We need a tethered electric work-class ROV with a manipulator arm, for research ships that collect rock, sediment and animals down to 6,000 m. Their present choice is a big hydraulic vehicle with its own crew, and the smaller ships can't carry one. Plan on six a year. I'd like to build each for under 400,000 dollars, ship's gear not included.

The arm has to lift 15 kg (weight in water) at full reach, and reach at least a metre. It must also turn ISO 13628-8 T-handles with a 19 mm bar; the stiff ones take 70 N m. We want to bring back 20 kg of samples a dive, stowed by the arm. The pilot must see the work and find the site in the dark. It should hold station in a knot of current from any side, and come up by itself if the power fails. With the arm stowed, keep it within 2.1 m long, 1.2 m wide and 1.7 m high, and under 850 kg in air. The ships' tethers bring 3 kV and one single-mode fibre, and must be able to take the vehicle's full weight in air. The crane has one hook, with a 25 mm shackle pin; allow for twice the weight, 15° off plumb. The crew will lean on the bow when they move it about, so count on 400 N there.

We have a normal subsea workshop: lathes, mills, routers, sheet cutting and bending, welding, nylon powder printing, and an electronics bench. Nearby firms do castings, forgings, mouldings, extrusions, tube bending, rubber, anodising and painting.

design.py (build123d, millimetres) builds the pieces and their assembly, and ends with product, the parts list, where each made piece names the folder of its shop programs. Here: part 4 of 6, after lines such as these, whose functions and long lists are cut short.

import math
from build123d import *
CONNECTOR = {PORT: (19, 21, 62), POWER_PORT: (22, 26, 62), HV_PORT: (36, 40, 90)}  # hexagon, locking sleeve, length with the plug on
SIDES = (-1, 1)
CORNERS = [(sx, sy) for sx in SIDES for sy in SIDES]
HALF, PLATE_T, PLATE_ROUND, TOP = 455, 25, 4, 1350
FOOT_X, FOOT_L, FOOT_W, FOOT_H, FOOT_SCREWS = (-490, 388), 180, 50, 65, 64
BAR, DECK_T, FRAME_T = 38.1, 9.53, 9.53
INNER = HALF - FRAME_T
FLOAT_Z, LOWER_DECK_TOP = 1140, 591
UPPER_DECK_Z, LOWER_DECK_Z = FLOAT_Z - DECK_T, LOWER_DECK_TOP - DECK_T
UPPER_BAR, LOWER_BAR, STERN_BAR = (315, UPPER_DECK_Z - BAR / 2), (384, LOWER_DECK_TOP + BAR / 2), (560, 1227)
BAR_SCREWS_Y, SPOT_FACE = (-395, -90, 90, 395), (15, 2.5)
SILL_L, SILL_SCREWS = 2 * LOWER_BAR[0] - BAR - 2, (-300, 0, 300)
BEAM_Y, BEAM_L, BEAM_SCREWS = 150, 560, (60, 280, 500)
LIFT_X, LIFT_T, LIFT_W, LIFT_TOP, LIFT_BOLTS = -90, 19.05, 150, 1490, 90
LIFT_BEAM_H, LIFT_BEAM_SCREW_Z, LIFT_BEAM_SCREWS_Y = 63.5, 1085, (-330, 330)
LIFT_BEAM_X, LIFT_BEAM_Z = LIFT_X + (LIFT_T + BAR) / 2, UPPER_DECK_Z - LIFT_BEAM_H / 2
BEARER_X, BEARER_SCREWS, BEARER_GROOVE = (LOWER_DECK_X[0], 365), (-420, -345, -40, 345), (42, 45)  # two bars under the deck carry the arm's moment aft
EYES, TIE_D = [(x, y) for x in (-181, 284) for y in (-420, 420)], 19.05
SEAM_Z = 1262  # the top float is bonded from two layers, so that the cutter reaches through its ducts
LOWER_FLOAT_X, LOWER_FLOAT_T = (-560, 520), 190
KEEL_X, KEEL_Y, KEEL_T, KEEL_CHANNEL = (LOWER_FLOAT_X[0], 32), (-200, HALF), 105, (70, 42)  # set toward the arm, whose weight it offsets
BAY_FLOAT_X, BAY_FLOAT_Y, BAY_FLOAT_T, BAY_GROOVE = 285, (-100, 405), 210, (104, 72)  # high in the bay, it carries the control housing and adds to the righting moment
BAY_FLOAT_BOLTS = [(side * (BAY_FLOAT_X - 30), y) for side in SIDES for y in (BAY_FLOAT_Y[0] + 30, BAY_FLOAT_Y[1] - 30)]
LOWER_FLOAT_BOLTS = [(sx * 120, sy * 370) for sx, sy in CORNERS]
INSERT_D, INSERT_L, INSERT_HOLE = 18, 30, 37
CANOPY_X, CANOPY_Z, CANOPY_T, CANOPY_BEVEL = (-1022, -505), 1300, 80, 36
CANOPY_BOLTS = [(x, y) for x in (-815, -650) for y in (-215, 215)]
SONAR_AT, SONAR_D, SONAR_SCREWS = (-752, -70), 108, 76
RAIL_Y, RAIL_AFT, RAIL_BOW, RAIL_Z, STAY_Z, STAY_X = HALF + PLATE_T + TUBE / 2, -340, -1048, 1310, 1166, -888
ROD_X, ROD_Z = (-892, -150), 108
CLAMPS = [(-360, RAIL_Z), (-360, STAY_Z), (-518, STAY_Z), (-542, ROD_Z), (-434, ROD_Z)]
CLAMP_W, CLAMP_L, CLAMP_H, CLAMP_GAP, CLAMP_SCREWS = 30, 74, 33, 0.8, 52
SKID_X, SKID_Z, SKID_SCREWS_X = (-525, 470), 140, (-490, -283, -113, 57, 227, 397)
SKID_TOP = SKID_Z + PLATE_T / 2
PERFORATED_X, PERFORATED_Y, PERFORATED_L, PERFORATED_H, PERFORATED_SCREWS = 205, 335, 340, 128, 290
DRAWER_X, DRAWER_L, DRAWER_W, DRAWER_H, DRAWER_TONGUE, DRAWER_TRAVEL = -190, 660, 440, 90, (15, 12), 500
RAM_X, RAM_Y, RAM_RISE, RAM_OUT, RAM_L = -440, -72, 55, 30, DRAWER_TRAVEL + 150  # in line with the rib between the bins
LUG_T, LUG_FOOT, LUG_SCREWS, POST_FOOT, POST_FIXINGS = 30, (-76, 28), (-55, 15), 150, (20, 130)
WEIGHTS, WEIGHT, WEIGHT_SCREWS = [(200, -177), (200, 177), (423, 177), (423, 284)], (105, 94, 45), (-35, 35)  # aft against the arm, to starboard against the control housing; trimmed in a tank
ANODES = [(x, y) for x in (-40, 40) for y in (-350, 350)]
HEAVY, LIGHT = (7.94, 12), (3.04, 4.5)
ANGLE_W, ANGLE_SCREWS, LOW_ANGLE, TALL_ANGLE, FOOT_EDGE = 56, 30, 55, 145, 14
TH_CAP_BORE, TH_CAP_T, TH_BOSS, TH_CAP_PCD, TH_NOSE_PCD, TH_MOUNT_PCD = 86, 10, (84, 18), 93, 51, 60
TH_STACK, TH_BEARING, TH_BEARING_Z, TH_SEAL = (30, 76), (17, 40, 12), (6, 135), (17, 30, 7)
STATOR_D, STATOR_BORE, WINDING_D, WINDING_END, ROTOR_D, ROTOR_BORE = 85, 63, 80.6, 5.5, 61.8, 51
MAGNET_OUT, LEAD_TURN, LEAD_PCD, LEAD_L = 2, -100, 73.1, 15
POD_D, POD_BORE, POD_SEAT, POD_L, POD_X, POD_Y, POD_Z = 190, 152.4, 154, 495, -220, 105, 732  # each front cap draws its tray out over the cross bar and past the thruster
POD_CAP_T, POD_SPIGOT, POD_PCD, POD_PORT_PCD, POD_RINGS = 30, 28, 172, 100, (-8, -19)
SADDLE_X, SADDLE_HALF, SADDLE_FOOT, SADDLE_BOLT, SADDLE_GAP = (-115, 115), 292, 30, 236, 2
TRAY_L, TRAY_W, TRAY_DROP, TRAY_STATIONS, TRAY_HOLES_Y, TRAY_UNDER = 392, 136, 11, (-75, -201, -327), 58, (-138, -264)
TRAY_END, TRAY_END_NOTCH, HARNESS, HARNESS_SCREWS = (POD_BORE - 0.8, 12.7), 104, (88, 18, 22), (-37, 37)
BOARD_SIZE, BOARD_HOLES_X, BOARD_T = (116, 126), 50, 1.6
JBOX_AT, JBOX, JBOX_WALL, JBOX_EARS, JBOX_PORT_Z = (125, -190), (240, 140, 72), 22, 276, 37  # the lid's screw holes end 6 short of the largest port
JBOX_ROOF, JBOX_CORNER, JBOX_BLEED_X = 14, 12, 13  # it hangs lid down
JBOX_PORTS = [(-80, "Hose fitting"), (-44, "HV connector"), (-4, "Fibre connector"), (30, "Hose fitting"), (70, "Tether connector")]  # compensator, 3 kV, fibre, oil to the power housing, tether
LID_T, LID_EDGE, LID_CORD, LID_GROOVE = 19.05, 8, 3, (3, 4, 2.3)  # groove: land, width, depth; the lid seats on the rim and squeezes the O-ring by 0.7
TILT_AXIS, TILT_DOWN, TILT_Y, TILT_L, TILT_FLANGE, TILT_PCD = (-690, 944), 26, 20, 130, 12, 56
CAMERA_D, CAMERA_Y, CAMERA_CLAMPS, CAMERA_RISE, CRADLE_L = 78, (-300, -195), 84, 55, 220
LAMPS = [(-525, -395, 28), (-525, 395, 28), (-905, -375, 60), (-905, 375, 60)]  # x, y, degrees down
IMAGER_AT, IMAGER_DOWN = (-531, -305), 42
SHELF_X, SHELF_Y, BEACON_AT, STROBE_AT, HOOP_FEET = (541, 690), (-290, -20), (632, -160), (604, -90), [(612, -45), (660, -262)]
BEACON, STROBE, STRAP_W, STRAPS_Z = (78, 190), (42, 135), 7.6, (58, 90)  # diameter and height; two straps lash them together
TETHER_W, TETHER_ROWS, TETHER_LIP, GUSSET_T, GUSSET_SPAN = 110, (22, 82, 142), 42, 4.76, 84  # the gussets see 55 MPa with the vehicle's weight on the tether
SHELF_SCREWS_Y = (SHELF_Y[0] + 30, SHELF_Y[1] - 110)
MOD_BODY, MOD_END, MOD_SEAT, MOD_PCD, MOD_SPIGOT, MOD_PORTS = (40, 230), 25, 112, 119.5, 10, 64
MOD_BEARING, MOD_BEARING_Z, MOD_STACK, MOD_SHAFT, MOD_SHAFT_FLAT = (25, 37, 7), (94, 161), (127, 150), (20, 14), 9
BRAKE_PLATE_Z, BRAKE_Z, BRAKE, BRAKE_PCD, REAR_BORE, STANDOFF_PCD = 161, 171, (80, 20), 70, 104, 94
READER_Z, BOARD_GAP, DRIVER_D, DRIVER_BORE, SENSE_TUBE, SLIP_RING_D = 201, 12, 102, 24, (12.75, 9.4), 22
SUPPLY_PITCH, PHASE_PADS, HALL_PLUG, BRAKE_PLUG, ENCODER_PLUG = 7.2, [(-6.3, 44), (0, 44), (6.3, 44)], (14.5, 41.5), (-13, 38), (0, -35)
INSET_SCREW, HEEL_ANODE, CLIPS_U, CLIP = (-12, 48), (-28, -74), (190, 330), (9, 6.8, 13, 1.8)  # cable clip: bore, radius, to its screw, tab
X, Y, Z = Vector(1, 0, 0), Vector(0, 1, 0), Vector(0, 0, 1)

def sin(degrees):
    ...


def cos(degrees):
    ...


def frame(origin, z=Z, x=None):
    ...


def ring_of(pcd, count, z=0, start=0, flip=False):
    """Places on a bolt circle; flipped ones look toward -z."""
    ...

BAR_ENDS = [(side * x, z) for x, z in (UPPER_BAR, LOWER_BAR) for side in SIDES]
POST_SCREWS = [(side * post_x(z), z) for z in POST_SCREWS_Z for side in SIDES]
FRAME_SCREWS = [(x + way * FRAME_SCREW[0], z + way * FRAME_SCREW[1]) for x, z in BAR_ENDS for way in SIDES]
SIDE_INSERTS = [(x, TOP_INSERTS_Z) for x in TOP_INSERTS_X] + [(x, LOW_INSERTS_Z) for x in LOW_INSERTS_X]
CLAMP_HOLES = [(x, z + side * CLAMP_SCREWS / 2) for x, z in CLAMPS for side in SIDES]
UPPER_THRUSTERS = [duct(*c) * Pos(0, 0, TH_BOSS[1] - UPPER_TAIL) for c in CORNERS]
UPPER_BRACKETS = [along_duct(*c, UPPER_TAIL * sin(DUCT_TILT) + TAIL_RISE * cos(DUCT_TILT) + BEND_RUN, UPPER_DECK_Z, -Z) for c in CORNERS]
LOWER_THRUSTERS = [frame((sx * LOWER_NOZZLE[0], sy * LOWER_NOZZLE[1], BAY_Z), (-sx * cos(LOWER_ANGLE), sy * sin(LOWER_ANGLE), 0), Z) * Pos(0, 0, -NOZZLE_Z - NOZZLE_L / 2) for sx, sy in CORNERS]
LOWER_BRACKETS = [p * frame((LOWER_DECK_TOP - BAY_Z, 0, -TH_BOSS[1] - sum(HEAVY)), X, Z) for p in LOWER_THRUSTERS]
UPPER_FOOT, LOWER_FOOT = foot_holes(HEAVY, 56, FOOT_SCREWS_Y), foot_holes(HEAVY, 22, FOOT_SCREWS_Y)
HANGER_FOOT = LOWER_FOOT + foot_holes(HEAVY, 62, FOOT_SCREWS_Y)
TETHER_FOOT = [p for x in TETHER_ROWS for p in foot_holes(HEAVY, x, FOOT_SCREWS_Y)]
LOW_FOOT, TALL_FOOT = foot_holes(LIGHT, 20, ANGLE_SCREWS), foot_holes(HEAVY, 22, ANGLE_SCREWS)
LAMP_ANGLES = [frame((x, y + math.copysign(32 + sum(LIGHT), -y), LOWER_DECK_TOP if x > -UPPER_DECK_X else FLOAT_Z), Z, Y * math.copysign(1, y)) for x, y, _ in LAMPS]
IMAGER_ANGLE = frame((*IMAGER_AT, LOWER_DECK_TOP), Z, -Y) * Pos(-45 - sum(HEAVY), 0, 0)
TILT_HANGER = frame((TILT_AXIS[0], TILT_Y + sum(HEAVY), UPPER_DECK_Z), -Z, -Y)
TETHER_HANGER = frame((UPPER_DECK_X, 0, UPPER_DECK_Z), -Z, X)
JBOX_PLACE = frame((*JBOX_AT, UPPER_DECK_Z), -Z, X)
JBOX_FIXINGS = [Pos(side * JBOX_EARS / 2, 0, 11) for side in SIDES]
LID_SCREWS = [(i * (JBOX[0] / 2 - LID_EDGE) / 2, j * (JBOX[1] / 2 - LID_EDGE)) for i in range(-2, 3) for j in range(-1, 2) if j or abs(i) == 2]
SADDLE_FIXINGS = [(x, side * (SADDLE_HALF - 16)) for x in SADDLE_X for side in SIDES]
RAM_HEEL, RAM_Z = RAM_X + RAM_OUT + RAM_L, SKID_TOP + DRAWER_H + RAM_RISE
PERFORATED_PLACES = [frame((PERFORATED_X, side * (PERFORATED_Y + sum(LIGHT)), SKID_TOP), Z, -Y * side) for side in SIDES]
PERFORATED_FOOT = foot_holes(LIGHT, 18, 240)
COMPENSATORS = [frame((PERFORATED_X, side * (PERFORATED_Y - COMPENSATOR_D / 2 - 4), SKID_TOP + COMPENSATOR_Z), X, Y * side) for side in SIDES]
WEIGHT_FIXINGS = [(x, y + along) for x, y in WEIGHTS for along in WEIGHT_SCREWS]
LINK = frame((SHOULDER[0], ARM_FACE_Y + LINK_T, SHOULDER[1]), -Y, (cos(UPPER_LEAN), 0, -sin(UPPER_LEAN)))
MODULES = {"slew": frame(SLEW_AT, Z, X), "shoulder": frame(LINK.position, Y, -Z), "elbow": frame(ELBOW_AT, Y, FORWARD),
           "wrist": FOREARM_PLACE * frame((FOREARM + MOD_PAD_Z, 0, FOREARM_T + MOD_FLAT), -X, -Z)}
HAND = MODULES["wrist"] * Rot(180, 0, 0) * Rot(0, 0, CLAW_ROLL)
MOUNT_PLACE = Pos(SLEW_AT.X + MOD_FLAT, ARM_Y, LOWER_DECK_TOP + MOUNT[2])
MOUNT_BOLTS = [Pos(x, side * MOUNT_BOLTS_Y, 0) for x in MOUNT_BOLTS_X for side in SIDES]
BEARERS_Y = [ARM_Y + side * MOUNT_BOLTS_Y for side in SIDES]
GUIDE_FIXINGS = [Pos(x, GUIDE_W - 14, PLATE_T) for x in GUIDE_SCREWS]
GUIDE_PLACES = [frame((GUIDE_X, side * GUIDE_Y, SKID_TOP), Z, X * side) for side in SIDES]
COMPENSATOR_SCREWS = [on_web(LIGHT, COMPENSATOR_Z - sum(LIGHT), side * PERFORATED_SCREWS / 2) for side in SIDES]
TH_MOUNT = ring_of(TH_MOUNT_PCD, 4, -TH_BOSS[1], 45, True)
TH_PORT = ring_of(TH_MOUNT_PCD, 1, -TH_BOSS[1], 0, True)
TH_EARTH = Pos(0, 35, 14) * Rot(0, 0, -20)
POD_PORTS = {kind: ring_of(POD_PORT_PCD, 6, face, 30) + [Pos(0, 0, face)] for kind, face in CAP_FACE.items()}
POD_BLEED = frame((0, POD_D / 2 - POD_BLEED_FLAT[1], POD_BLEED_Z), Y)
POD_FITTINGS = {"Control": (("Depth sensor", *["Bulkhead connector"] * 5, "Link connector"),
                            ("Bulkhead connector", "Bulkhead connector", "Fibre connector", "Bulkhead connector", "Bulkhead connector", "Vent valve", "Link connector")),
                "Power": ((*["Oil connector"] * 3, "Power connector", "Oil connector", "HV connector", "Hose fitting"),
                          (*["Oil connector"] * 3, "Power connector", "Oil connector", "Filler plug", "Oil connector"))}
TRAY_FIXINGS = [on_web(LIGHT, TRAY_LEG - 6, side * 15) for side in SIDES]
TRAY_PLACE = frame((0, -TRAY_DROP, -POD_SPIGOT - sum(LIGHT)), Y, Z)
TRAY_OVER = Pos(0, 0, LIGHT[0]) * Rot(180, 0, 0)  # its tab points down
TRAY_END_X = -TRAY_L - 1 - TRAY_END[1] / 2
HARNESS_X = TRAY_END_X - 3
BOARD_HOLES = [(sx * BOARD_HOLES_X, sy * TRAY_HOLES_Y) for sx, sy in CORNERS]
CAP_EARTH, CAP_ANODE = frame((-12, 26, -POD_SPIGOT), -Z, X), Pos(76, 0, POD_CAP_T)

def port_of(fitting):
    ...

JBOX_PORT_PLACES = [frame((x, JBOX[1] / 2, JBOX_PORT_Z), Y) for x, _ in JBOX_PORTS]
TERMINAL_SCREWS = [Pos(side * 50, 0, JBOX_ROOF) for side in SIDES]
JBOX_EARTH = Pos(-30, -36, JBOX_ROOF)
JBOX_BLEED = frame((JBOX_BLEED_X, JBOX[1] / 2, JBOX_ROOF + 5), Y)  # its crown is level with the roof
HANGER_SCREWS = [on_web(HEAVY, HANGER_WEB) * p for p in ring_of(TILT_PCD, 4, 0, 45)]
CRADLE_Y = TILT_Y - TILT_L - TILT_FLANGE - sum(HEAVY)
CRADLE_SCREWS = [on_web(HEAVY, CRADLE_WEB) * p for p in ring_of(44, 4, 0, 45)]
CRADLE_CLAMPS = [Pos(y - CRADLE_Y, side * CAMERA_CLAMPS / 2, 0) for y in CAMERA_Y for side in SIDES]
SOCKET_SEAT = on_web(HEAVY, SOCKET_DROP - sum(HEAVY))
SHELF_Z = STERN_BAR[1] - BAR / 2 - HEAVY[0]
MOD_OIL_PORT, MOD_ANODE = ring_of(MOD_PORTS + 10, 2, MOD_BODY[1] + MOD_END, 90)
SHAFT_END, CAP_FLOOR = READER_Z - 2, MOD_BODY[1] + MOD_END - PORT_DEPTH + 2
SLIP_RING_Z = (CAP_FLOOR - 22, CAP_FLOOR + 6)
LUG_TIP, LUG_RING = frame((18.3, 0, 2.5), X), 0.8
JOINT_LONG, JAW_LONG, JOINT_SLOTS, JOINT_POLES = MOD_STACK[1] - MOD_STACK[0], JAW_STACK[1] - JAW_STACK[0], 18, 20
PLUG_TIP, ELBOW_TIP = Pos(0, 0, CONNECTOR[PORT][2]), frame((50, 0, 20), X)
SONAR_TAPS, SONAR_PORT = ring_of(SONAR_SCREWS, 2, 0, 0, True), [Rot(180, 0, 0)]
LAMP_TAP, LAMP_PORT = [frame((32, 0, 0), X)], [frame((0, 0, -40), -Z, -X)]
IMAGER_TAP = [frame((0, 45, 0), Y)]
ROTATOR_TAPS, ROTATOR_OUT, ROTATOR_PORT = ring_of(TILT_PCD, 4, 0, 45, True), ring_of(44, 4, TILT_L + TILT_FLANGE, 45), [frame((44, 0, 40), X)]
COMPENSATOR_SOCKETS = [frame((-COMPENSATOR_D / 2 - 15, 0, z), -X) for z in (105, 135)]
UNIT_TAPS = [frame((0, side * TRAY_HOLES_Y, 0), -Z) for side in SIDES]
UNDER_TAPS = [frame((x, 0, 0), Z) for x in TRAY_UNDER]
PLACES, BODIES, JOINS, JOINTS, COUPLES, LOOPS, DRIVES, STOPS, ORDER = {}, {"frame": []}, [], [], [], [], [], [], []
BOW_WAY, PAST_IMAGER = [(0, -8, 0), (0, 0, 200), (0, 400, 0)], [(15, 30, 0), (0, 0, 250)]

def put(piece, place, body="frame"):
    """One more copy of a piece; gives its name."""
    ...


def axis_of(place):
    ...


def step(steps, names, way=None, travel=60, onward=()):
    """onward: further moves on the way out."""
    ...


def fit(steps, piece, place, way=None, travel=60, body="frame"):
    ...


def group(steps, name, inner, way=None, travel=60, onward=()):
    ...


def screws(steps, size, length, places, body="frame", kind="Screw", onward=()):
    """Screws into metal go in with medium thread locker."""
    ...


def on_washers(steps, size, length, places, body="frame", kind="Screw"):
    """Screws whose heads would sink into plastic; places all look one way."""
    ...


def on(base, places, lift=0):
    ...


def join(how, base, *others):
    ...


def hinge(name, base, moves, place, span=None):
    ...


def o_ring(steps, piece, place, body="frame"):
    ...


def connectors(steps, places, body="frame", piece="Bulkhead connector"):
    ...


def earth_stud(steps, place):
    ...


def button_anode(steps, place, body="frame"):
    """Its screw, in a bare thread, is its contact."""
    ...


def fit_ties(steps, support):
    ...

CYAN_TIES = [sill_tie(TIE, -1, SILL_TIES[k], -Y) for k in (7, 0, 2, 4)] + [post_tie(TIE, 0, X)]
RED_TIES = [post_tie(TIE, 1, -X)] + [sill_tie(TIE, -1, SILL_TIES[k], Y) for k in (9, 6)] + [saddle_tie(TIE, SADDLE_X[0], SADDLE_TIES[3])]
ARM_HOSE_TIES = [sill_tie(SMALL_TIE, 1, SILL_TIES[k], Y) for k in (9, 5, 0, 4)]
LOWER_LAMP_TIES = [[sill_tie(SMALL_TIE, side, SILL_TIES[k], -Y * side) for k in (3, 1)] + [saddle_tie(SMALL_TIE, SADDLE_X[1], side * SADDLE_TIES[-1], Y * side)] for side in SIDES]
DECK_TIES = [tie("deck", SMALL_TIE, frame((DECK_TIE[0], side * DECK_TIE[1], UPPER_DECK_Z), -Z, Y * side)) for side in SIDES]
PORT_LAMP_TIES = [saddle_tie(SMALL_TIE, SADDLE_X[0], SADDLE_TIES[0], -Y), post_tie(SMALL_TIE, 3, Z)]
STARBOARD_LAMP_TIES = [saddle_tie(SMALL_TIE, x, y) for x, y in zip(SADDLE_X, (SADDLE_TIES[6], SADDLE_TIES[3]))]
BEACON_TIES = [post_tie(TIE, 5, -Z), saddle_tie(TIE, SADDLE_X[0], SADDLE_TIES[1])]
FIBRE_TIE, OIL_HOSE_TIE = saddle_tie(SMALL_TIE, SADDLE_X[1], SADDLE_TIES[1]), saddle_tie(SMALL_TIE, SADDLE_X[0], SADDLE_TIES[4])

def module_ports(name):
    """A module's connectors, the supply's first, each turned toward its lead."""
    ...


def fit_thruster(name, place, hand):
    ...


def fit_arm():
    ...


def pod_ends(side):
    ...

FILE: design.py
def fit_pod(kind, side, units, under):
    steps, tray_steps, rear_steps = [], [], []
    place, (front, rear) = frame((POD_X, side * POD_Y, POD_Z), X, Y), pod_ends(side)
    tray = front * TRAY_PLACE
    fit(steps, kind + " tube", place)
    if kind == "Power":
        connectors(steps, [place * POD_BLEED], piece="Port plug")
    for end, inner, fittings in zip((front, rear), (tray_steps, rear_steps), POD_FITTINGS[kind]):
        fit(inner, kind + " cap", end)
        for z in POD_RINGS:
            o_ring(inner, "Housing O ring", end * Pos(0, 0, z))
        for fitting, port in zip(fittings, on(end, POD_PORTS[kind])):
            connectors(inner, [port], piece=fitting)
        if kind == "Power":
            earth_stud(inner, end * CAP_EARTH)
            button_anode(inner, end * CAP_ANODE)
    fit(tray_steps, "Tray", tray * TRAY_OVER, X, 20)
    screws(tray_steps, 5, 12, on(tray * TRAY_OVER, TRAY_FIXINGS))
    fit(tray_steps, "Tray end", tray * frame((TRAY_END_X - TRAY_END[1] / 2, 0, TRAY_DROP), X, Y), X, 25)
    fit(tray_steps, "Harness connector", tray * Pos(0, 0, LIGHT[0]), Z, 60)
    screws(tray_steps, 4, 35, [tray * Pos(TRAY_END_X, y, LIGHT[0] + HARNESS[2]) for y in HARNESS_SCREWS])
    fit(tray_steps, under, tray, -Z, 20)
    screws(tray_steps, 4, 12, on(tray, UNDER_TAPS, LIGHT[0]))
    for x, unit in zip(TRAY_STATIONS, units):
        if unit == "Control board":
            posts = on(tray * Pos(x, 0, LIGHT[0]), [Pos(*p) for p in BOARD_HOLES])
            step(tray_steps, [put("Standoff M4x10", p) for p in posts], Z, 15)
            step(tray_steps, [put("Lock nut M4", p * Pos(0, 0, -LIGHT[0]) * Rot(180, 0, 0)) for p in posts], -Z, 10)
            fit(tray_steps, unit, tray * Pos(x, 0, LIGHT[0] + 10), Z, 20)
            screws(tray_steps, 4, 8, [p * Pos(0, 0, 10 + BOARD_T) for p in posts])
        else:
            fit(tray_steps, unit, tray * Pos(x, 0, LIGHT[0]), Z, 50)
            screws(tray_steps, 4, 12, on(tray * Pos(x, 0, 0), UNIT_TAPS))
    for end, inner, name, travel in ((front, tray_steps, " tray", POD_L), (rear, rear_steps, " rear cap", 35)):
        group(steps, kind.lower() + name, inner, axis_of(end), travel)
        screws(steps, 6, 40, on(end, ring_of(POD_PCD, 4, POD_CAP_T, 45)))
    return steps


def fit_angle(steps, piece, place, foot, length):
    fit(steps, piece, place, axis_of(place), 20)
    screws(steps, 8, length, on(place, foot))


def looking(place, down, x):
    """An instrument at that place that looks ahead and down."""
    return frame(place, (-cos(down), 0, -sin(down)), x)


def fit_lamp(steps, k):
    (x, y, down), angle, inner = LAMPS[k], LAMP_ANGLES[k], []
    place = looking((x, y, angle.position.Z + LOW_ANGLE), down, -angle.x_axis.direction)
    fit_angle(steps, "Low angle", angle, LOW_FOOT, 12)
    step(inner, [put("Lamp", place), put("Lamp window", place)])
    connectors(inner, on(place, LAMP_PORT), piece="Bulkhead connector" if k < 2 else "Elbow connector")
    group(steps, f"lamp {k + 1}", inner, -X, 100)
    screws(steps, 8, 12, on(place, LAMP_TAP, LIGHT[0]))
    return place


def fit_bar(steps, piece, place, way, seats, high, length):
    fit(steps, piece, place, way, 20)
    screws(steps, 8, length, [frame(Vector(p) + way * (high / 2 - SPOT_FACE[1]), way) for p in seats])


def fit_lower_bay():
    steps, low = ORDER, []
    fit(steps, "Lower deck", Pos(0, 0, LOWER_DECK_Z))
    for side in SIDES:
        x, z, y = side * LOWER_BAR[0], LOWER_BAR[1], side * (INNER - BAR / 2)
        fit_bar(steps, "Cross bar", Pos(x, 0, z), Z, [(x, v, z) for v in BAR_SCREWS_Y], BAR, 45)
        fit_bar(steps, "Sill bar", Pos(0, y, z), Z, [(v, y, z) for v in SILL_SCREWS], BAR, 45)
    for y in BEARERS_Y:
        z = LOWER_DECK_Z - BAR / 2
        fit_bar(steps, "Arm bearer", Pos(0, y, z), -Z, [(x, y, z) for x in BEARER_SCREWS], BAR, 45)
    lower = fit(low, "Lower float", Pos(0, 0, LOWER_DECK_Z - LOWER_FLOAT_T))
    join("glue", lower, fit(low, "Keel float", Pos(0, 0, LOWER_DECK_Z - LOWER_FLOAT_T - KEEL_T), -Z, 20))
    fit_inserts(low, lower, [p for side in SIDES for p in side_places(side, SIDE_INSERTS[4:], 0)] + [Pos(*p, LOWER_DECK_Z) for p in LOWER_FLOAT_BOLTS])
    group(steps, "lower float", low, -Z, 220)
    screws(steps, 10, 35, [Pos(*p, LOWER_DECK_TOP) for p in LOWER_FLOAT_BOLTS])
    fit_ties(steps, "sills")
    step(steps, [put("Anode", Pos(*p, LOWER_DECK_TOP)) for p in ANODES], Z, 20)
    screws(steps, 8, 30, [Pos(*p, LOWER_DECK_TOP + 21) for p in ANODES])
    step(steps, [put("Saddle", frame((x - PLATE_T / 2, 0, LOWER_DECK_TOP), X, Y)) for x in SADDLE_X], Z, 20)
    on_washers(steps, 8, 40, [Pos(*p, LOWER_DECK_TOP + SADDLE_FOOT) for p in SADDLE_FIXINGS])
    group(steps, "control housing", fit_pod("Control", -1, ("Control board", "Computer", "Fibre multiplexer"), "Inertial unit"), Z, 120)
    group(steps, "power housing", fit_pod("Power", 1, ("Thruster drive", "Auxiliary converter", "Thruster drive"), "Tether converter"), Z, 110)
    step(steps, [put("Saddle cap", frame((x - PLATE_T / 2, 0, POD_Z), X, Y)) for x in SADDLE_X], Z, 120)
    on_washers(steps, 10, 70, [Pos(x, side * SADDLE_BOLT, POD_Z + 40) for x in SADDLE_X for side in SIDES])
    fit_ties(steps, "saddles")
    fit_angle(steps, "Tall angle", IMAGER_ANGLE, TALL_FOOT, 16)
    fit(steps, "Imaging sonar", IMAGER, -Y, 100)
    screws(steps, 8, 20, on(IMAGER, IMAGER_TAP, HEAVY[0]))
    for k, (place, bracket, (sx, sy)) in enumerate(zip(LOWER_THRUSTERS, LOWER_BRACKETS, CORNERS)):
        inner = fit_thruster(f"lower thruster {k + 1}", place, sx * sy)
        fit(inner, "Lower thruster bracket", bracket, -axis_of(place), 125)
        screws(inner, 8, 20, on(place, TH_MOUNT, HEAVY[0]))
        group(steps, f"lower thruster {k + 1}", inner, Z, *((250,) if k else (5, PAST_IMAGER)))
        screws(steps, 8, 16, on(bracket, LOWER_FOOT))
    return [fit_lamp(steps, k) for k in (0, 1)]


IMAGER = looking((*IMAGER_AT, LOWER_DECK_TOP + TALL_ANGLE), IMAGER_DOWN, (-sin(IMAGER_DOWN), 0, cos(IMAGER_DOWN)))
TILT_UP = Vector(-sin(TILT_DOWN), 0, cos(TILT_DOWN))
ROTATOR = frame((TILT_AXIS[0], TILT_Y, TILT_AXIS[1]), -Y, X)
CRADLE = frame(Vector(TILT_AXIS[0], CRADLE_Y, TILT_AXIS[1]) - TILT_UP * (CAMERA_RISE + HEAVY[0]), TILT_UP, Y)
CAMERAS = [looking((TILT_AXIS[0], y, TILT_AXIS[1]), TILT_DOWN, TILT_UP) for y in CAMERA_Y]
SOCKET = TETHER_HANGER * SOCKET_SEAT


def fit_tilt_unit():
    steps, output = [], frame(ROTATOR.position, -Y, TILT_UP)
    case, shaft = step(steps, [put("Rotator case", ROTATOR), put("Rotator output", output, "cradle")])
    connectors(steps, on(ROTATOR, ROTATOR_PORT))
    fit(steps, "Tilt hanger", TILT_HANGER, Y, 70)
    screws(steps, 6, 16, on(TILT_HANGER, HANGER_SCREWS))
    fit(steps, "Camera cradle", CRADLE, -Y, 20, "cradle")
    screws(steps, 6, 16, on(CRADLE, CRADLE_SCREWS), "cradle")
    for place in CAMERAS:
        clamps = step(steps, [put("Camera clamp", place * Pos(0, 0, side * CAMERA_CLAMPS / 2), "cradle") for side in SIDES], TILT_UP, 20)
        camera, _ = step(steps, [put("Camera", place, "cradle"), put("Camera window", place, "cradle")], axis_of(place), 270)
        join("clamp", camera, *clamps)
    screws(steps, 8, 20, [p * Rot(180, 0, 0) for p in on(CRADLE, CRADLE_CLAMPS)], "cradle")
    hinge("camera tilt", "frame", "cradle", ROTATOR, (-45, 30))
    DRIVES.append({"joint": "camera tilt", "by": [case, shaft], "rated": 14, "peak": 20, "speed": 20, "brake": True})
    return steps


def fit_junction_box():
    steps, rim = [], JBOX_PLACE * Pos(0, 0, JBOX[2])
    fit(steps, "Junction box", JBOX_PLACE)
    for (_, fitting), port in zip(JBOX_PORTS, on(JBOX_PLACE, JBOX_PORT_PLACES)):
        connectors(steps, [port], piece=fitting)
    connectors(steps, [JBOX_PLACE * JBOX_BLEED], piece="Port plug")
    earth_stud(steps, JBOX_PLACE * JBOX_EARTH)
    fit(steps, "Terminal block", JBOX_PLACE * Pos(0, 0, JBOX_ROOF), -Z, 65)
    screws(steps, 4, 25, on(JBOX_PLACE, TERMINAL_SCREWS, 18))
    fit(steps, "Lid O ring", rim * Pos(0, 0, -LID_GROOVE[2] / 2), -Z, 10)
    fit(steps, "Junction lid", rim, -Z, 10)
    on_washers(steps, 5, 30, on(rim, [Pos(*p) for p in LID_SCREWS], LID_T))
    return steps


def side_places(side, spots, out=PLATE_T):
    return [frame((x, side * (HALF + out), z), Y * side) for x, z in spots]


def fit_upper_frame():
    steps, hanger, z = [], [], UPPER_BAR[1]
    fit(steps, "Upper deck", Pos(0, 0, UPPER_DECK_Z))
    for side in SIDES:
        fit_bar(steps, "Cross bar", Pos(side * UPPER_BAR[0], 0, z) * Rot(0, 180, 0), -Z, [(side * UPPER_BAR[0], y, z) for y in BAR_SCREWS_Y], BAR, 45)
    root = -UPPER_BAR[0] - BAR / 2
    for side in SIDES:
        fit_bar(steps, "Canopy beam", Pos(root, side * BEAM_Y, z), -Z, [(root - x, side * BEAM_Y, z) for x in BEAM_SCREWS], BAR, 45)
    screws(steps, 10, 60, [frame((root + BAR, side * BEAM_Y, z), X) for side in SIDES])
    fit_bar(steps, "Lift beam", Pos(LIFT_BEAM_X, 0, LIFT_BEAM_Z), -Z, [(LIFT_BEAM_X, y, LIFT_BEAM_Z) for y in LIFT_BEAM_SCREWS_Y], LIFT_BEAM_H, 70)
    fit(steps, "Lift eye", frame((LIFT_X - LIFT_T / 2, 0, 0), X, Y), Z, 100)
    screws(steps, 12, 80, [frame((LIFT_X - LIFT_T / 2, side * LIFT_BOLTS / 2, LIFT_BEAM_Z), -X) for side in SIDES], onward=[(0, 0, -150)])
    step(steps, [put("Lock nut M12", frame((LIFT_BEAM_X + BAR / 2, side * LIFT_BOLTS / 2, LIFT_BEAM_Z), X)) for side in SIDES], X, 30, [(0, 0, -150)])
    step(steps, [put("Tie rod", Pos(*p, FLOAT_Z)) for p in EYES], Z, 20)
    screws(steps, 10, 25, [frame((*p, UPPER_DECK_Z), -Z) for p in EYES])
    for bracket in UPPER_BRACKETS:
        fit(steps, "Upper thruster bracket", bracket, -Z, 20)
        screws(steps, 8, 16, on(bracket, UPPER_FOOT))
    group(steps, "junction box", fit_junction_box(), -Z, 20)
    screws(steps, 8, 20, on(JBOX_PLACE, JBOX_FIXINGS))
    strip = fit(hanger, "Tether hanger", TETHER_HANGER)
    gussets = step(hanger, [put("Hanger gusset", TETHER_HANGER * frame((0, (side * (GUSSET_SPAN + GUSSET_T) + GUSSET_T) / 2, 0), -Y, X)) for side in SIDES], -Z, 100)
    join("weld", strip, *gussets)  # TIG fillets of 3 on both sides
    group(steps, "tether hanger", hanger, -Z, 20)
    screws(steps, 8, 16, on(TETHER_HANGER, TETHER_FOOT))
    socket = fit(steps, "Tether socket", SOCKET, -X, 100)
    join("glue", socket, fit(steps, "Tether plug", SOCKET, -X, 135))  # poured round the armour in the cone
    screws(steps, 6, 16, on(SOCKET, ring_of(58, 2, -HEAVY[0], 90, True)))
    for side in SIDES:
        fit(steps, "Side frame", frame((0, side * (HALF - FRAME_T / 2) + FRAME_T / 2, 0), -Y, X), Y * side, 20)
        screws(steps, 16, 40, side_places(side, [(LIFT_BEAM_X, LIFT_BEAM_SCREW_Z)], 0))
        screws(steps, 6, 25, side_places(side, FRAME_SCREWS[:4], 0), kind="Flat screw")
        if side < 0:
            fit_ties(steps, "posts")
    fit_ties(steps, "deck")
    under = UPPER_DECK_Z - BAY_FLOAT_T
    fit(steps, "Bay float", Pos(0, 0, under), -Z, 100)
    step(steps, [put("Large washer M10", frame((*p, under), -Z)) for p in BAY_FLOAT_BOLTS], -Z, 10)
    screws(steps, 10, 220, [frame((*p, under - 1.5), -Z) for p in BAY_FLOAT_BOLTS])
    return steps


def fit_inserts(steps, foam, places):
    for place in places:
        join("glue", foam, fit(steps, "Float insert", place, axis_of(place), INSERT_L + 5))


def fit_skid():
    steps, ram = [], frame((RAM_X, RAM_Y, RAM_Z), X)
    fit(steps, "Skid floor", Pos(0, 0, SKID_TOP - PLATE_T))
    fit(steps, "Sample drawer", Pos(DRAWER_X, 0, SKID_TOP), Z, 20, "drawer")
    for place in GUIDE_PLACES:
        fit(steps, "Drawer guide", place, Z, 100)
        on_washers(steps, 8, 45, on(place, GUIDE_FIXINGS))
    fit(steps, "Push lug", frame((RAM_X, RAM_Y + PLATE_T / 2, RAM_Z - RAM_RISE), -Y, X), Z, 20, "drawer")
    on_washers(steps, 8, 45, [Pos(RAM_X + x, RAM_Y, RAM_Z - RAM_RISE + PLATE_T) for x in LUG_SCREWS], "drawer")
    fit(steps, "Actuator post", frame((RAM_HEEL, RAM_Y + PLATE_T / 2, SKID_TOP), -Y, X), Z, 20)
    on_washers(steps, 8, 45, [frame((RAM_HEEL + x, RAM_Y, SKID_TOP - PLATE_T), -Z) for x in POST_FIXINGS])
    case, rod = step(steps, [put("Drawer actuator case", ram), put("Drawer actuator rod", ram, "drawer")], Z, 60)
    on_washers(steps, 8, 45, [frame((RAM_X - LUG_T, RAM_Y, RAM_Z), -X)], "drawer")
    on_washers(steps, 8, 45, [frame((RAM_HEEL + LUG_T, RAM_Y, RAM_Z), X)])
    for side, place in zip(SIDES, PERFORATED_PLACES):
        fit(steps, "Perforated bracket", place, Z, 20)
        screws(steps, 8, 25, on(place, PERFORATED_FOOT))
        fit(steps, "Compensator", COMPENSATORS[side > 0], Z, 140)
        screws(steps, 8, 16, on(place, COMPENSATOR_SCREWS))
    for x, y in WEIGHTS:
        fit(steps, "Trim weight", frame((x, y, SKID_TOP), Z, Y), X if x > PERFORATED_X else Z, 100)
    on_washers(steps, 8, 65, [Pos(*p, SKID_TOP + WEIGHT[2]) for p in WEIGHT_FIXINGS])
    JOINTS.append({"name": "drawer", "type": "slide", "on": "frame", "moves": "drawer", "at": (DRAWER_X, 0, SKID_TOP), "axis": (-1, 0, 0), "range": (0, DRAWER_TRAVEL)})
    STOPS.extend({"joint": "drawer", "at": end, "between": [rod, case]} for end in (0, DRAWER_TRAVEL))
    DRIVES.append({"joint": "drawer", "by": [case, rod], "rated": 500, "peak": 800, "speed": 30, "brake": True})
    return steps


def fit_stern(steps):
    shelf, top, run = [], SHELF_Z + HEAVY[0], Vector(*HOOP_FEET[1]) - Vector(*HOOP_FEET[0])
    fit(shelf, "Stern shelf", Pos(0, 0, SHELF_Z))
    beacon = fit(shelf, "Beacon", Pos(*BEACON_AT, top), Z, 20)
    fit(shelf, "Strobe", Pos(*STROBE_AT, top), Z, 20)
    screws(shelf, 8, 20, [frame((*p, SHELF_Z), -Z) for p in (BEACON_AT, STROBE_AT)])
    straps = [put("Beacon strap", frame((*BEACON_AT, top + z), Z, Vector(*STROBE_AT) - Vector(*BEACON_AT))) for z in STRAPS_Z]
    shelf.append({"put": straps, "in_place": "tied"})
    join("tie", beacon, *straps)
    fit(shelf, "Beacon hoop", frame((*HOOP_FEET[0], top), run.cross(Z), run), Z, 200)
    screws(shelf, 6, 16, [frame((*p, SHELF_Z), -Z) for p in HOOP_FEET])
    step(steps, [put("Shelf post", Pos(STERN_BAR[0], y, FLOAT_Z)) for y in SHELF_SCREWS_Y], Z, 20)
    group(steps, "stern shelf", shelf, Z, 20)
    fit(steps, "Stern bar", Pos(STERN_BAR[0], 0, STERN_BAR[1]), Z, 20)
    screws(steps, 8, 90, [frame((STERN_BAR[0], y, UPPER_DECK_Z), -Z) for y in SHELF_SCREWS_Y])

def fit_hull():
    steps, top = ORDER, []
    group(steps, "upper frame", fit_upper_frame(), Z, 520)
    for side in SIDES:
        screws(steps, 6, 25, side_places(side, FRAME_SCREWS[4:], 0), kind="Flat screw")
    middle = fit(top, "Middle float", Pos(0, 0, FLOAT_Z))
    join("glue", middle, fit(top, "Top float", Pos(0, 0, SEAM_Z), Z, 20))
    fit_inserts(top, middle, [p for side in SIDES for p in side_places(side, SIDE_INSERTS[:4], 0)])
    group(steps, "top float", top, Z, 370)
    step(steps, [put("Large washer M10", Pos(*p, TOP)) for p in EYES], Z, 10)
    step(steps, [put("Eye bolt", Pos(x, y, TOP + 1.5) * Rot(0, 0, 70 if y < 0 else 0)) for x, y in EYES], Z, 25)
    for k, (place, (sx, sy)) in enumerate(zip(UPPER_THRUSTERS, CORNERS)):
        group(steps, f"upper thruster {k + 1}", fit_thruster(f"upper thruster {k + 1}", place, -sx * sy), axis_of(place), 240, [(0, 0, 50), (-45 * sx, -40 * sy, 110), (0, 0, 300)])  # past the lift eye
        screws(steps, 8, 20, on(place, TH_MOUNT, HEAVY[0]))
    fit_stern(steps)
    for side in SIDES:
        plate = []
        fit(plate, "Side plate", frame((0, side * (HALF + PLATE_T / 2) + PLATE_T / 2, 0), -Y, X))
        step(plate, [put("Foot", frame((x, side * (HALF + PLATE_T / 2) + FOOT_W / 2, 0), -Y, X)) for x in FOOT_X], -Z, 20)
        on_washers(plate, 10, 70, [frame((x + end * FOOT_SCREWS / 2, side * (HALF + PLATE_T / 2), 20), -Z) for x in FOOT_X for end in SIDES])
        group(steps, "port side" if side < 0 else "starboard side", plate, Y * side, 60)
        if side < 0:
            group(steps, "skid", fit_skid(), -Z, 45, [(0, 950, 0)])
        on_washers(steps, 10, 60, side_places(side, BAR_ENDS + [(x, SKID_Z) for x in SKID_SCREWS_X]), kind="Button screw")
        on_washers(steps, 10, 50, side_places(side, SIDE_INSERTS + [STERN_BAR]), kind="Button screw")
        on_washers(steps, 8, 35, side_places(side, POST_SCREWS), kind="Button screw")


SONAR = Pos(*SONAR_AT, FLOAT_Z)


def fit_canopy_and_rails():
    steps, canopy, sonar, rails = ORDER, [], [], []
    lamps = [fit_lamp(steps, k) for k in (2, 3)]
    fit(steps, "Canopy block", Pos(0, 0, FLOAT_Z), Z, 250)
    fit_inserts(canopy, fit(canopy, "Canopy", Pos(0, 0, CANOPY_Z)), [frame((*p, CANOPY_Z), -Z) for p in CANOPY_BOLTS])
    group(steps, "canopy", canopy, Z, 80)
    screws(steps, 10, 200, [frame((*p, UPPER_DECK_Z), -Z) for p in CANOPY_BOLTS])
    step(sonar, [put(piece, SONAR) for piece in ("Sonar body", "Sonar collar", "Sonar head")])
    connectors(sonar, on(SONAR, SONAR_PORT))
    group(steps, "sonar", sonar, Z, 320)
    screws(steps, 8, 25, on(SONAR, SONAR_TAPS, DECK_T))
    group(steps, "tilt unit", fit_tilt_unit(), -X, 450)
    screws(steps, 8, 16, on(TILT_HANGER, HANGER_FOOT))
    group(steps, "arm", fit_arm(), -X, 600)
    step(steps, [put("Washer M12", p) for p in on(MOUNT_PLACE, MOUNT_BOLTS)], Z, 10, BOW_WAY)
    screws(steps, 12, 50, on(MOUNT_PLACE, MOUNT_BOLTS, 2.5), onward=BOW_WAY)
    rail = fit(rails, "Guard rail", Pos(0, 0, RAIL_Z))
    stays = step(rails, [put("Rail stay", frame((STAY_X, side * RAIL_Y, STAY_Z), -Y, X)) for side in SIDES], -Z, 20)
    join("weld", rail, *stays)  # TIG fillet
    for tube, side, z in zip((rail, rail, *stays), SIDES * 2, (RAIL_Z, RAIL_Z, STAY_Z, STAY_Z)):
        join("press", tube, fit(rails, "Tube plug" if tube == rail else "Stay plug", frame((RAIL_AFT, side * RAIL_Y, z), X), X, 20))  # its ribs are drawn as they lie in the tube
    group(steps, "rails", rails, -X, 730)
    for side, stay in zip(SIDES, stays):
        rod_steps = []
        rod = fit(rod_steps, "Skid rod", frame((ROD_X[0], side * RAIL_Y, ROD_Z), X))
        join("press", rod, fit(rod_steps, "Rod cap", frame((ROD_X[0], side * RAIL_Y, ROD_Z), -X), -X, 20), fit(rod_steps, "Tube plug", frame((ROD_X[1], side * RAIL_Y, ROD_Z), X), X, 20))
        group(steps, rod.lower(), rod_steps, Y * side, 40)
        for (x, z), tube in zip(CLAMPS, (rail, stay, stay, rod, rod)):
            join("clamp", tube, fit(steps, "Tube clamp", frame((x + side * CLAMP_W / 2, side * (HALF + PLATE_T), z), -X * side, Z), Y * side, 40))  # draws the tube onto the side plate
        screws(steps, 8, 55, side_places(side, CLAMP_HOLES, PLATE_T + CLAMP_H), kind="Button screw")
    return lamps


LAMP_PLACES = fit_lower_bay()
fit_hull()
LAMP_PLACES += fit_canopy_and_rails()


# ---------------------------------------------------------------- Cables
#
# Rails
#   3 kV, 3.5 A   tether -> socket -> junction box -> red lead -> tether converter in the power housing, by keyed connectors that fit no other port
#   300 V, 33 A   tether converter -> two four-axis thruster drives (10 A peak an axis) and the auxiliary converter
#   48 V, 30 A    auxiliary converter -> arm lead (two contacts a pole) -> slew, shoulder, elbow and wrist modules in a chain
#   24 V, 20 A    auxiliary converter -> link lead -> control board -> fused outputs, 16 A with everything on
#   earth         the tether's earth core -> stud in the junction box -> red lead -> studs in the power housing -> tray and drives -> a core of each thruster's lead -> stud in its cap
# Commands
#   fibre         tether -> junction box -> blue lead, by optical connectors -> multiplexer -> computer
#   drive CAN     computer -> link lead -> aft thruster drive -> forward thruster drive -> arm lead -> the five driver boards; the enable line runs with it
#   payload CAN   computer -> control board; computer -> tilt unit; computer -> both compensators' sensors -> drawer actuator
# Loads
#   8 thrusters, 3.6 A, 10 A peak   one drive axis and one black lead each: three phases, the Hall sensors and earth; the forward four on the forward drive, the aft four on the aft one
#   3 arm motors, 9 A, 18 A peak    a driver board in each module, which also feeds the brake (24 V 0.4 A) and reads both encoders
#   wrist motor, 2.3 A, 7 A peak    likewise
#   jaw motor, 2.3 A, 7 A peak      the wrist's second driver board, through the slip ring (two ways a phase, five for the Hall sensors) and the sense tube
#   4 lamps, 2.1 A                  control board, one lead each (the starboard lower one through the link and the power housing's rear cap)
#   tilt unit 1 A, drawer 3 A       control board for supply, payload CAN for commands; their drivers are built in
#   2 cameras, 2 sonars, beacon     control board for supply, multiplexer for data
#   depth sensor, inertial unit     computer; the depth sensor stands in the sea on the control housing's front cap
# Oil, in circuits that don't meet; each is filled through a coupling and bled at a plug, and shrinks by 5.5% at 6000 m
#   high voltage, 5.5 l, no moving seal   port compensator (1.2 l) -> cyan hose -> junction box -> blue hose -> power housing, whose connectors are oil-tight;
#                                         bled in place, first at the plug in the power tube's crown, then at the one under the box's roof; the rear cap's large plug drains it
#   arm, 2.2 l                            starboard compensator (1.2 l) -> black hose -> slew module -> oil-filled leads, module by module to the hand
#   each thruster, 0.17 l                 its own compensator (40 ml); the converter's earth-fault monitor reports water in it
#   The oil also takes the heat of motors, drives and converters to the walls. Only the control housing is dry.
# Stop: the button on deck opens the tether's contactor, which drops every rail, and the brakes close by their springs; so does the ship's insulation monitor.
#   On board, the watchdog's relay opens the drives' enable line when the computer's pulses fail. A leak only raises an alarm over the payload CAN, so that the pilot keeps the thrust to surface.

CABLES = []
BLACK, RED, ORANGE, YELLOW, CYAN, BLUE, EARTH = (colour + " rubber" for colour in ("black", "#e02a26", "#f2601e", "#f7c81e", "#23b4dc", "#2a5cc8", "#7ab82a"))


def leaves(place, body="frame"):
    return [body, tuple(place.position), tuple(axis_of(place))]


def enters(place, body="frame"):
    return [body, tuple(place.position), tuple(-axis_of(place))]


def cable(d, finish, start, way, end):
    """way: points on the first end's body, or (body, point), or (body, point, heading)."""
    CABLES.append({"d": d, "finish": finish, "through": [start, *[[p[0], *map(tuple, p[1:])] if isinstance(p[0], str) else [start[0], tuple(p)] for p in way], end]})


def inside(base, body, d, finish, start, heading, way, end, arrival, end_body=None):
    """A wire within a housing, in that housing's own coordinates."""
    cable(d, finish, leaves(base * frame(start, heading), body), [tuple((base * Pos(*p)).position) for p in way], leaves(base * frame(end, arrival), end_body or body))


def polar(radius, angle, z):
    return radius * cos(angle), radius * sin(angle), z


def mirrored(way, sx=1, sy=1):
    return [(sx * x, sy * y, z) for x, y, z in way]


def tied(loops, heading):
    """Way points through the loops of cable ties."""
    return [("frame", loop, heading) for loop in loops]


def service_loop(start, end, radius, bend):
    """Points (u, v) of a flat loop of slack between two points, bowed toward the housing's axis; bend is what each end takes to turn out of its plane."""
    start, end = Vector(*start), Vector(*end)
    half = (end - start) / 2
    radius = max(radius, half.length + 1)
    rise = Z.cross(half).normalized() * math.sqrt(radius**2 - half.length**2)
    way = min(SIDES, key=lambda way: (start + half + rise * way).length)
    centre, sweep, spare = start + half + rise * way, 360 - 2 * math.degrees(math.asin(half.length / radius)), math.degrees(bend / radius)
    return [tuple(centre + (start - centre).rotate(Axis.Z, -way * (spare + (sweep - 2 * spare) * k / 6)))[:2] for k in range(7)]


def plug_tips(base, places, fittings):
    return [base * place * Pos(0, 0, CONNECTOR[port_of(fitting)][2]) for place, fitting in zip(places, fittings)]


(CONTROL_FRONT, CONTROL_REAR), (POWER_FRONT, POWER_REAR) = [[plug_tips(end, POD_PORTS[kind], fittings) for end, fittings in zip(pod_ends(side), POD_FITTINGS[kind])] for side, kind in zip(SIDES, POD_FITTINGS)]
JUNCTION = plug_tips(JBOX_PLACE, JBOX_PORT_PLACES, [fitting for _, fitting in JBOX_PORTS])


def wire_supply():
    cable(12, YELLOW, leaves(SOCKET * Pos(0, 0, 12)), [(470, -30, 1055), (370, -170, 1040), (305, -330, 1050), (268, -398, 1074), (218, -398, 1090)], enters(JUNCTION[4]))
    cable(13, RED, leaves(JUNCTION[1]), [(56, -395, 1083), (-10, -394, 1063), (-52, -381, 1013), (-31, -396, 960), (37, -418, 957), (121, -416, 1022), (190, -424, 1050), (263, -418, 1022), (305, -414, 951), (331, -420, 839),
                                         *tied(RED_TIES[:1], -Z), (328, -424, 662), *tied(RED_TIES[1:3], -X), (70, -395, 638), (28, -325, 650), (15, -262, 730), (8, -196, 834), (-5, -90, 878), (-50, 0, 874), *tied(RED_TIES[3:], -X),
                                         (-290, 12, 862), (-422, 12, 827), (-475, 43, 760), (-440, 64, 705)], enters(POWER_FRONT[5]))
    cable(10, BLUE, leaves(JUNCTION[2]), [(114, -366, 1070), (78, -385, 985), (66, -365, 920), (58, -270, 900), (48, -150, 894), (66, -88, 874), *tied([FIBRE_TIE], X),
                                          (290, -90, 864), (430, -125, 848), (458, -143, 802), (447, -148, 768)], enters(CONTROL_REAR[2]))
    cable(12, ORANGE, leaves(POWER_REAR[3]), [(440, 50, 709), (488, -5, 717), (478, -80, 729)], enters(CONTROL_REAR[6]))  # the link: 24 V, drive CAN, enable, one lamp


def lay_hoses():
    port, starboard = [place * Pos(0, 0, 185) for place in COMPENSATORS]
    cable(12, CYAN, leaves(port), [(490, -300, 250), (555, -370, 420), (545, -415, 600), (450, -432, 644), (370, -435, 641), *tied(CYAN_TIES[:4], -X), (-326, -437, 662), *tied(CYAN_TIES[4:], Z), (-310, -428, 840), (-246, -420, 925),
                                   (-143, -424, 998), (-60, -428, 1036), (16, -386, 1092)], enters(JUNCTION[0]))
    cable(10, BLUE, leaves(JUNCTION[3]), [(154, -364, 1068), (128, -372, 985), (125, -330, 920), (100, -200, 910), (40, -20, 904), (-40, 52, 878), *tied([OIL_HOSE_TIE], -X),
                                          (-270, 62, 857), (-365, 76, 817), (-384, 88, 767), (-352, 103, 734)], enters(POWER_FRONT[6]))
    cable(10, BLACK, leaves(starboard), [(490, 300, 250), (555, 370, 420), (545, 415, 600), (450, 432, 644), (370, 436, 640), *tied(ARM_HOSE_TIES, -X), (-370, 438, 641), (-470, 438, 700), (-560, 370, 785), (-635, 296, 792)],
          enters(MODULES["slew"] * MOD_OIL_PORT * PLUG_TIP))


def wire_thrusters():
    lower = [[(-548, -170, 756), (-535, -30, 762), (-410, 50, 758)], [(-536, 178, 748), (-505, 118, 712), (-410, 105, 684)]]
    upper = [[(-464, -348, 964), (-428, -294, 920), (-410, -100, 915), (-420, 70, 862), (-385, 103, 790)], [(-462, 352, 968), (-440, 290, 895), (-420, 180, 812), (-380, 150, 762)]]
    lug, beside = TH_EARTH * LUG_TIP, (TH_MOUNT_PCD / 2, 3.4)  # the earth core leaves the port beside the motor's lead
    for k, (sx, sy) in enumerate(CORNERS):
        ports = POWER_FRONT if sx < 0 else POWER_REAR
        inner, outer = (0, 2) if sx < 0 else (2, 0)
        for place, way, port in ((LOWER_THRUSTERS[k], lower, (inner, 4)), (UPPER_THRUSTERS[k], upper, (1, outer))):
            route = [(x + (sx > 0 and z < 900) * (2 * POD_X + POD_L if x < 450 else 15), y, z) for x, y, z in mirrored(way[sy > 0], -sx)]
            cable(10, BLACK, leaves(place * TH_PORT[0] * PLUG_TIP), route, enters(ports[port[sy > 0]]))
            inside(place, "frame", 4, BLACK, (TH_MOUNT_PCD / 2, 0, 12 - TH_BOSS[1]), Z, [(TH_MOUNT_PCD / 2, 0, 10)], (34, 0, TH_STACK[0] - WINDING_END - 2), (0.5, 0, 1))
            inside(place, "frame", 2, EARTH, lug.position, axis_of(lug), [polar(35, 45, 18), polar(33.5, 30, 20.5), polar(31, 13, 19.5), (*beside, 13), (*beside, 9)], (*beside, 12 - TH_BOSS[1]), -Z)


def wire_instruments():
    cable(8, BLACK, leaves(SONAR * SONAR_PORT[0] * PLUG_TIP), [(-715, -70, 1040), (-600, -70, 1030), (-495, -85, 960), (-478, -100, 842), (-427, -105, 787)], enters(CONTROL_FRONT[1]))
    cable(8, BLACK, leaves(ROTATOR * ROTATOR_PORT[0] * PLUG_TIP), [(-525, -30, 920), (-488, -50, 822), (-427, -62, 764)], enters(CONTROL_FRONT[2]))
    cable(8, BLACK, leaves(IMAGER * Pos(70, 0, -132) * Rot(180, 0, 0)), [(-430, -290, 895), (-410, -230, 868), (-434, -165, 797), (-420, -122, 747), (-388, -106, 733)], enters(CONTROL_FRONT[6]))
    for place, y, port, way in zip(CAMERAS, CAMERA_Y, (4, 5), ([(-490, -175, 875), (-504, -112, 737), (-442, -105, 686)], [(-466, -130, 868), (-464, -142, 750), (-407, -148, 710)])):
        cable(8, BLACK, leaves(place * Pos(0, 0, -150) * Rot(180, 0, 0), "cradle"), [("frame", p) for p in [(-505, y + 12, 1036), (-452, y + 52, 1040), (-432, y + 62, 975), *way]], enters(CONTROL_FRONT[port]))
    cable(13, YELLOW, leaves(frame((BEACON_AT[0], BEACON_AT[1] - 39, SHELF_Z + 44), -Y)), [(622, -272, 1238), (630, -338, 1190), (668, -388, 1085), (622, -414, 998), (448, -430, 978), *tied(BEACON_TIES[:1], -X), (121, -440, 1000),
                                                                                         (0, -360, 1005), (-20, -230, 940), (-35, -120, 897), (-68, -82, 873), *tied(BEACON_TIES[1:], -X), (-290, -55, 860), (-415, -23, 812), (-433, -33, 748),
                                                                                         (-408, -53, 711)], enters(CONTROL_FRONT[3]))
    (port_out, port_in), (starboard_out, starboard_in) = [on(place, COMPENSATOR_SOCKETS) for place in COMPENSATORS]
    cable(8, BLACK, leaves(port_in), [(365, -160, 240), (470, -110, 315), (560, -105, 450), (555, -105, 645), (482, -105, 682)], enters(CONTROL_REAR[4]))
    cable(8, BLACK, leaves(port_out), [(318, -130, 235), (335, 0, 285), (340, 130, 235)], enters(starboard_in))
    cable(8, BLACK, leaves(starboard_out), [(295, 160, 225), (230, 60, 285)], enters(frame((RAM_HEEL - 30, RAM_Y + 25, RAM_Z), Y)))
    lamps = [place * LAMP_PORT[0] * tip for place, tip in zip(LAMP_PLACES, (PLUG_TIP, PLUG_TIP, ELBOW_TIP, ELBOW_TIP))]
    to_sill, from_sill = [(-395, 400, 700), (-352, 412, 655), (-290, 413, 637)], [(-75, 398, 637), (-22, 325, 650), (-8, 262, 730), (12, 222, 824), (55, 162, 864)]
    for side, loops, last, port in zip(SIDES, LOWER_LAMP_TIES, ([(310, -168, 857), (447, -172, 817), (478, -160, 752), (450, -149, 712)], [(290, 160, 857), (400, 165, 812), (425, 132, 762), (404, 110, 736)]), (CONTROL_REAR[3], POWER_REAR[6])):
        cable(9, ORANGE, leaves(lamps[side > 0]), [*mirrored(to_sill, sy=side), *tied(loops[:2], X), *mirrored(from_sill, sy=side), *tied(loops[2:], X), *last], enters(port))
    down, on_down = [(-875, 457, 1232), (-872, 468, 1185), (-850, 425, 1132), (-780, 340, 1116), (-680, 245, 1121)], [(-420, 215, 1075), (-325, 190, 935), (-230, 155, 876)]
    cable(9, YELLOW, leaves(lamps[2]), [*mirrored(down, sy=-1), *tied(DECK_TIES[:1], X), *mirrored(on_down, sy=-1), *tied(PORT_LAMP_TIES[:1], X), (-60, -185, 870), (-20, -320, 872), (60, -400, 868), (190, -432, 878), *tied(PORT_LAMP_TIES[1:], X),
                                        (400, -400, 872), (465, -270, 868), (497, -130, 834), (454, -105, 785)], enters(CONTROL_REAR[1]))
    cable(9, BLACK, leaves(lamps[3]), [*down, *tied(DECK_TIES[1:], X), *on_down, *tied(STARBOARD_LAMP_TIES[:1], X), (-30, 125, 868), (40, 35, 868), *tied(STARBOARD_LAMP_TIES[1:], X), (398, -35, 862), (472, -55, 807)], enters(CONTROL_REAR[0]))


def wire_arm():
    (slew_in, slew_out), (shoulder_in, shoulder_out), (elbow_in, elbow_out), (wrist_in,) = [[port * ELBOW_TIP for port in module_ports(name)] for name in MODULES]
    clipped = [("upper arm", (LINK * Pos(0, u + along, -CLIP[1])).position, LINK.y_axis.direction) for u in CLIPS_U for along in (-8, 8)]
    to_clips, from_clips = [[("upper arm", (LINK * Pos(*p)).position) for p in way]
                            for way in (((-50, 95, -190), (-14, 108, -70), (0, 140, -20)), ((0, 376, -18), (20, 408, -66), (55, 385, -140), (48, 325, -200), (20, 318, -258), (8, 378, -279)))]
    cable(9, BLACK, leaves(slew_in), [(-556, 248, 724), (-530, 246, 810), (-430, 190, 850), (-375, 148, 804), (-385, 138, 737), (-355, 148, 706)], enters(POWER_FRONT[3]))
    cable(9, BLACK, leaves(slew_out), [(-694, 350, 700), (-720, 420, 760), ("shoulder", (-795, 432, 735)), ("shoulder", (-808, 394, 630))], enters(shoulder_in, "shoulder"))
    cable(9, BLACK, leaves(shoulder_out, "shoulder"), [(-900, 385, 470), (-895, 365, 550), *to_clips, *clipped, *from_clips], enters(elbow_in, "forearm"))
    cable(9, BLACK, leaves(elbow_out, "forearm"), [(-905, 382, 1010), (-965, 365, 945), (-975, 335, 905)], enters(wrist_in, "forearm"))


def wire_module(name, body):
    place, board = MODULES[name], READER_Z + BOARD_T + BOARD_GAP
    top = board + BOARD_T + (name == "wrist") * (BOARD_GAP + BOARD_T)
    coils = MOD_STACK[0] + (JAW_LONG if name == "wrist" else JOINT_LONG) + WINDING_END
    r, mid, gap = MOD_PORTS / 2, (CAP_FLOOR + top) / 2, board - BOARD_GAP / 2
    for start in (180,) if name == "wrist" else (0, 180):  # 48 V, CAN and enable; each goes half round, so that the cap lifts 70 with its wires on
        if name == "wrist":
            inside(place, body, 3, RED, polar(r, start, CAP_FLOOR), -Z, [polar(r, start + turn, top + rise) for turn, rise in ((5, 6.5), (20, 3), (60, 2.5), (100, 2.5), (140, 2.5))], polar(r, start + 180, top + 1.4), polar(1, start + 270, -0.1))
        else:
            inside(place, body, 4, RED, polar(r, start, CAP_FLOOR), -Z, [polar(r, start + turn, mid + rise) for turn, rise in ((7, 4), (26, 0), (68, 0), (112, 0), (154, 0), (173, -4))], polar(r, start + 180, top), -Z)

    def plugged(start, socket, radius):
        """A loop under the board, which is plugged up before it is screwed down."""
        return [(*start, READER_Z + BOARD_T)] + [(*p, gap) for p in service_loop(start, socket, radius, 6)]

    phases = list(zip((110, 90, 70), PHASE_PADS))
    for angle, (x, y) in phases:
        inside(place, body, 2, ORANGE, polar(LEAD_PCD / 2 + 1, angle, min(BRAKE_PLATE_Z + 2, coils + LEAD_L)), polar(1, angle, 0.9), [polar(44.5, 90 + 0.7 * (angle - 90), BRAKE_Z + 3), (x, y, READER_Z - 6)], (x, y, board), Z)
    inside(place, body, 1.5, BLUE, polar(LEAD_PCD / 2, LEAD_TURN + 90, coils + 2), polar(1, 80, 0),
           [polar(37, 30, BRAKE_PLATE_Z - 2), polar(39, 58, BRAKE_PLATE_Z - 2), polar(41.5, 69, BRAKE_Z - 5), (*HALL_PLUG, BRAKE_Z + 12), *plugged((10.5, 42.5), HALL_PLUG, 11)], (*HALL_PLUG, board), Z)
    inside(place, body, 1.5, YELLOW, (-9, 37.5, BRAKE_Z + BRAKE[1]), Z, plugged((-9, 39), BRAKE_PLUG, 11), (*BRAKE_PLUG, board), Z)
    reader, *slack = plugged((5, ENCODER_PLUG[1]), ENCODER_PLUG, 9)
    inside(place, body, 1, BLUE, reader, Z, slack, (*ENCODER_PLUG, board), Z)
    if name == "wrist":
        inside(place, body, 3, RED, (-r, 0, top - BOARD_T), -Z, [], (-r, 0, board + BOARD_T), -Z)  # on from the jaw's driver to the wrist's, which ends the chain
        for angle, (x, y) in phases:  # the jaw's phases and Hall sensors, to the slip ring
            inside(place, body, 2, ORANGE, (x, y, top), Z, [(x, 35.5, top + 9)], polar(SLIP_RING_D / 2, angle, top + 10), polar(-1, angle, 0))
        between = top - BOARD_T - BOARD_GAP / 2
        inside(place, body, 1.5, BLUE, polar(9, -70, SLIP_RING_Z[0]), polar(1, -70, -0.8), [polar(15, -64, between - 3), *[polar(25, angle, between - 1) for angle in (-35, 0, 35)], polar(38, 66, between - 1)], (*HALL_PLUG, top - BOARD_T), Z)
        turn = 180 - LEAD_TURN - 10
        inside(HAND, "hand", 3, ORANGE, (0, 0, -READER_Z - 1), Z, [(0, 0, -100), (0, 0, -30), (0, 0, -10), (0, 0, 0), polar(4, turn, 10.5), polar(14, turn, 15)], polar(LEAD_PCD / 2 - 1, turn, 15), polar(1, turn, 0))


TRAY_TOP, LOOM_Z = LIGHT[0], 48
FRONT_FACE, REAR_FACE = sum(LIGHT), sum(LIGHT) + 2 * POD_SPIGOT - POD_L  # the caps' inner faces
HARNESS_TOP, HARNESS_BACK = TRAY_TOP + HARNESS[2], HARNESS_X - HARNESS[1] / 2


def tray_and_ports(kind, side):
    """A housing's tray, and the inner ends of its front and rear connectors in the tray's coordinates."""
    tray = pod_ends(side)[0] * TRAY_PLACE
    return tray, *[[(tray.inverse() * port).position for port in on(end, POD_PORTS[kind], -12)] for end in pod_ends(side)]


def forward(tray, d, finish, start, way, port, lane=0, heading=Z):
    """From a socket on to a connector of the front cap; those below the tray are reached round its end. lane keeps wires apart."""
    x, y, z = port + Y * lane
    gap, side = FRONT_FACE - 7.5, y if abs(y) > 10 else 32 + lane
    down = [(gap - 8, side, 31), (gap, side, 17), (gap, side, -4)] + [(gap, side, -24), (gap, 0.45 * side, z + 2)] * (side != y)
    last = [(FRONT_FACE - 2, y, z)] if z > 0 else down + [(FRONT_FACE + 2, y, z + 0.5)]
    inside(tray, "frame", d, finish, start, heading, way + last + [(FRONT_FACE + 16, y, z)], (x, y, z), X)


def looped(tray, d, finish, start, port, heading=-X):
    """To a connector of the rear cap, with slack for the cap to come off by 90 and be unplugged."""
    loop = service_loop((start[1], start[2] - TRAY_DROP), (port.Y, port.Z - TRAY_DROP), 30, 8)
    inside(tray, "frame", d, finish, start, heading, [(REAR_FACE + 10, y, z + TRAY_DROP) for y, z in loop] + [(REAR_FACE, port.Y, port.Z), (REAR_FACE - 12, port.Y, port.Z)], tuple(port), -X)


def aft(tray, d, finish, start, way, lane, port, heading=Z):
    """From a socket to that lane of the harness connector, and from its plug to a connector of the rear cap."""
    inside(tray, "frame", d, finish, start, heading, way, (HARNESS_X, lane, HARNESS_TOP), -Z)
    looped(tray, d, finish, (HARNESS_BACK, lane, TRAY_TOP + 5), port)
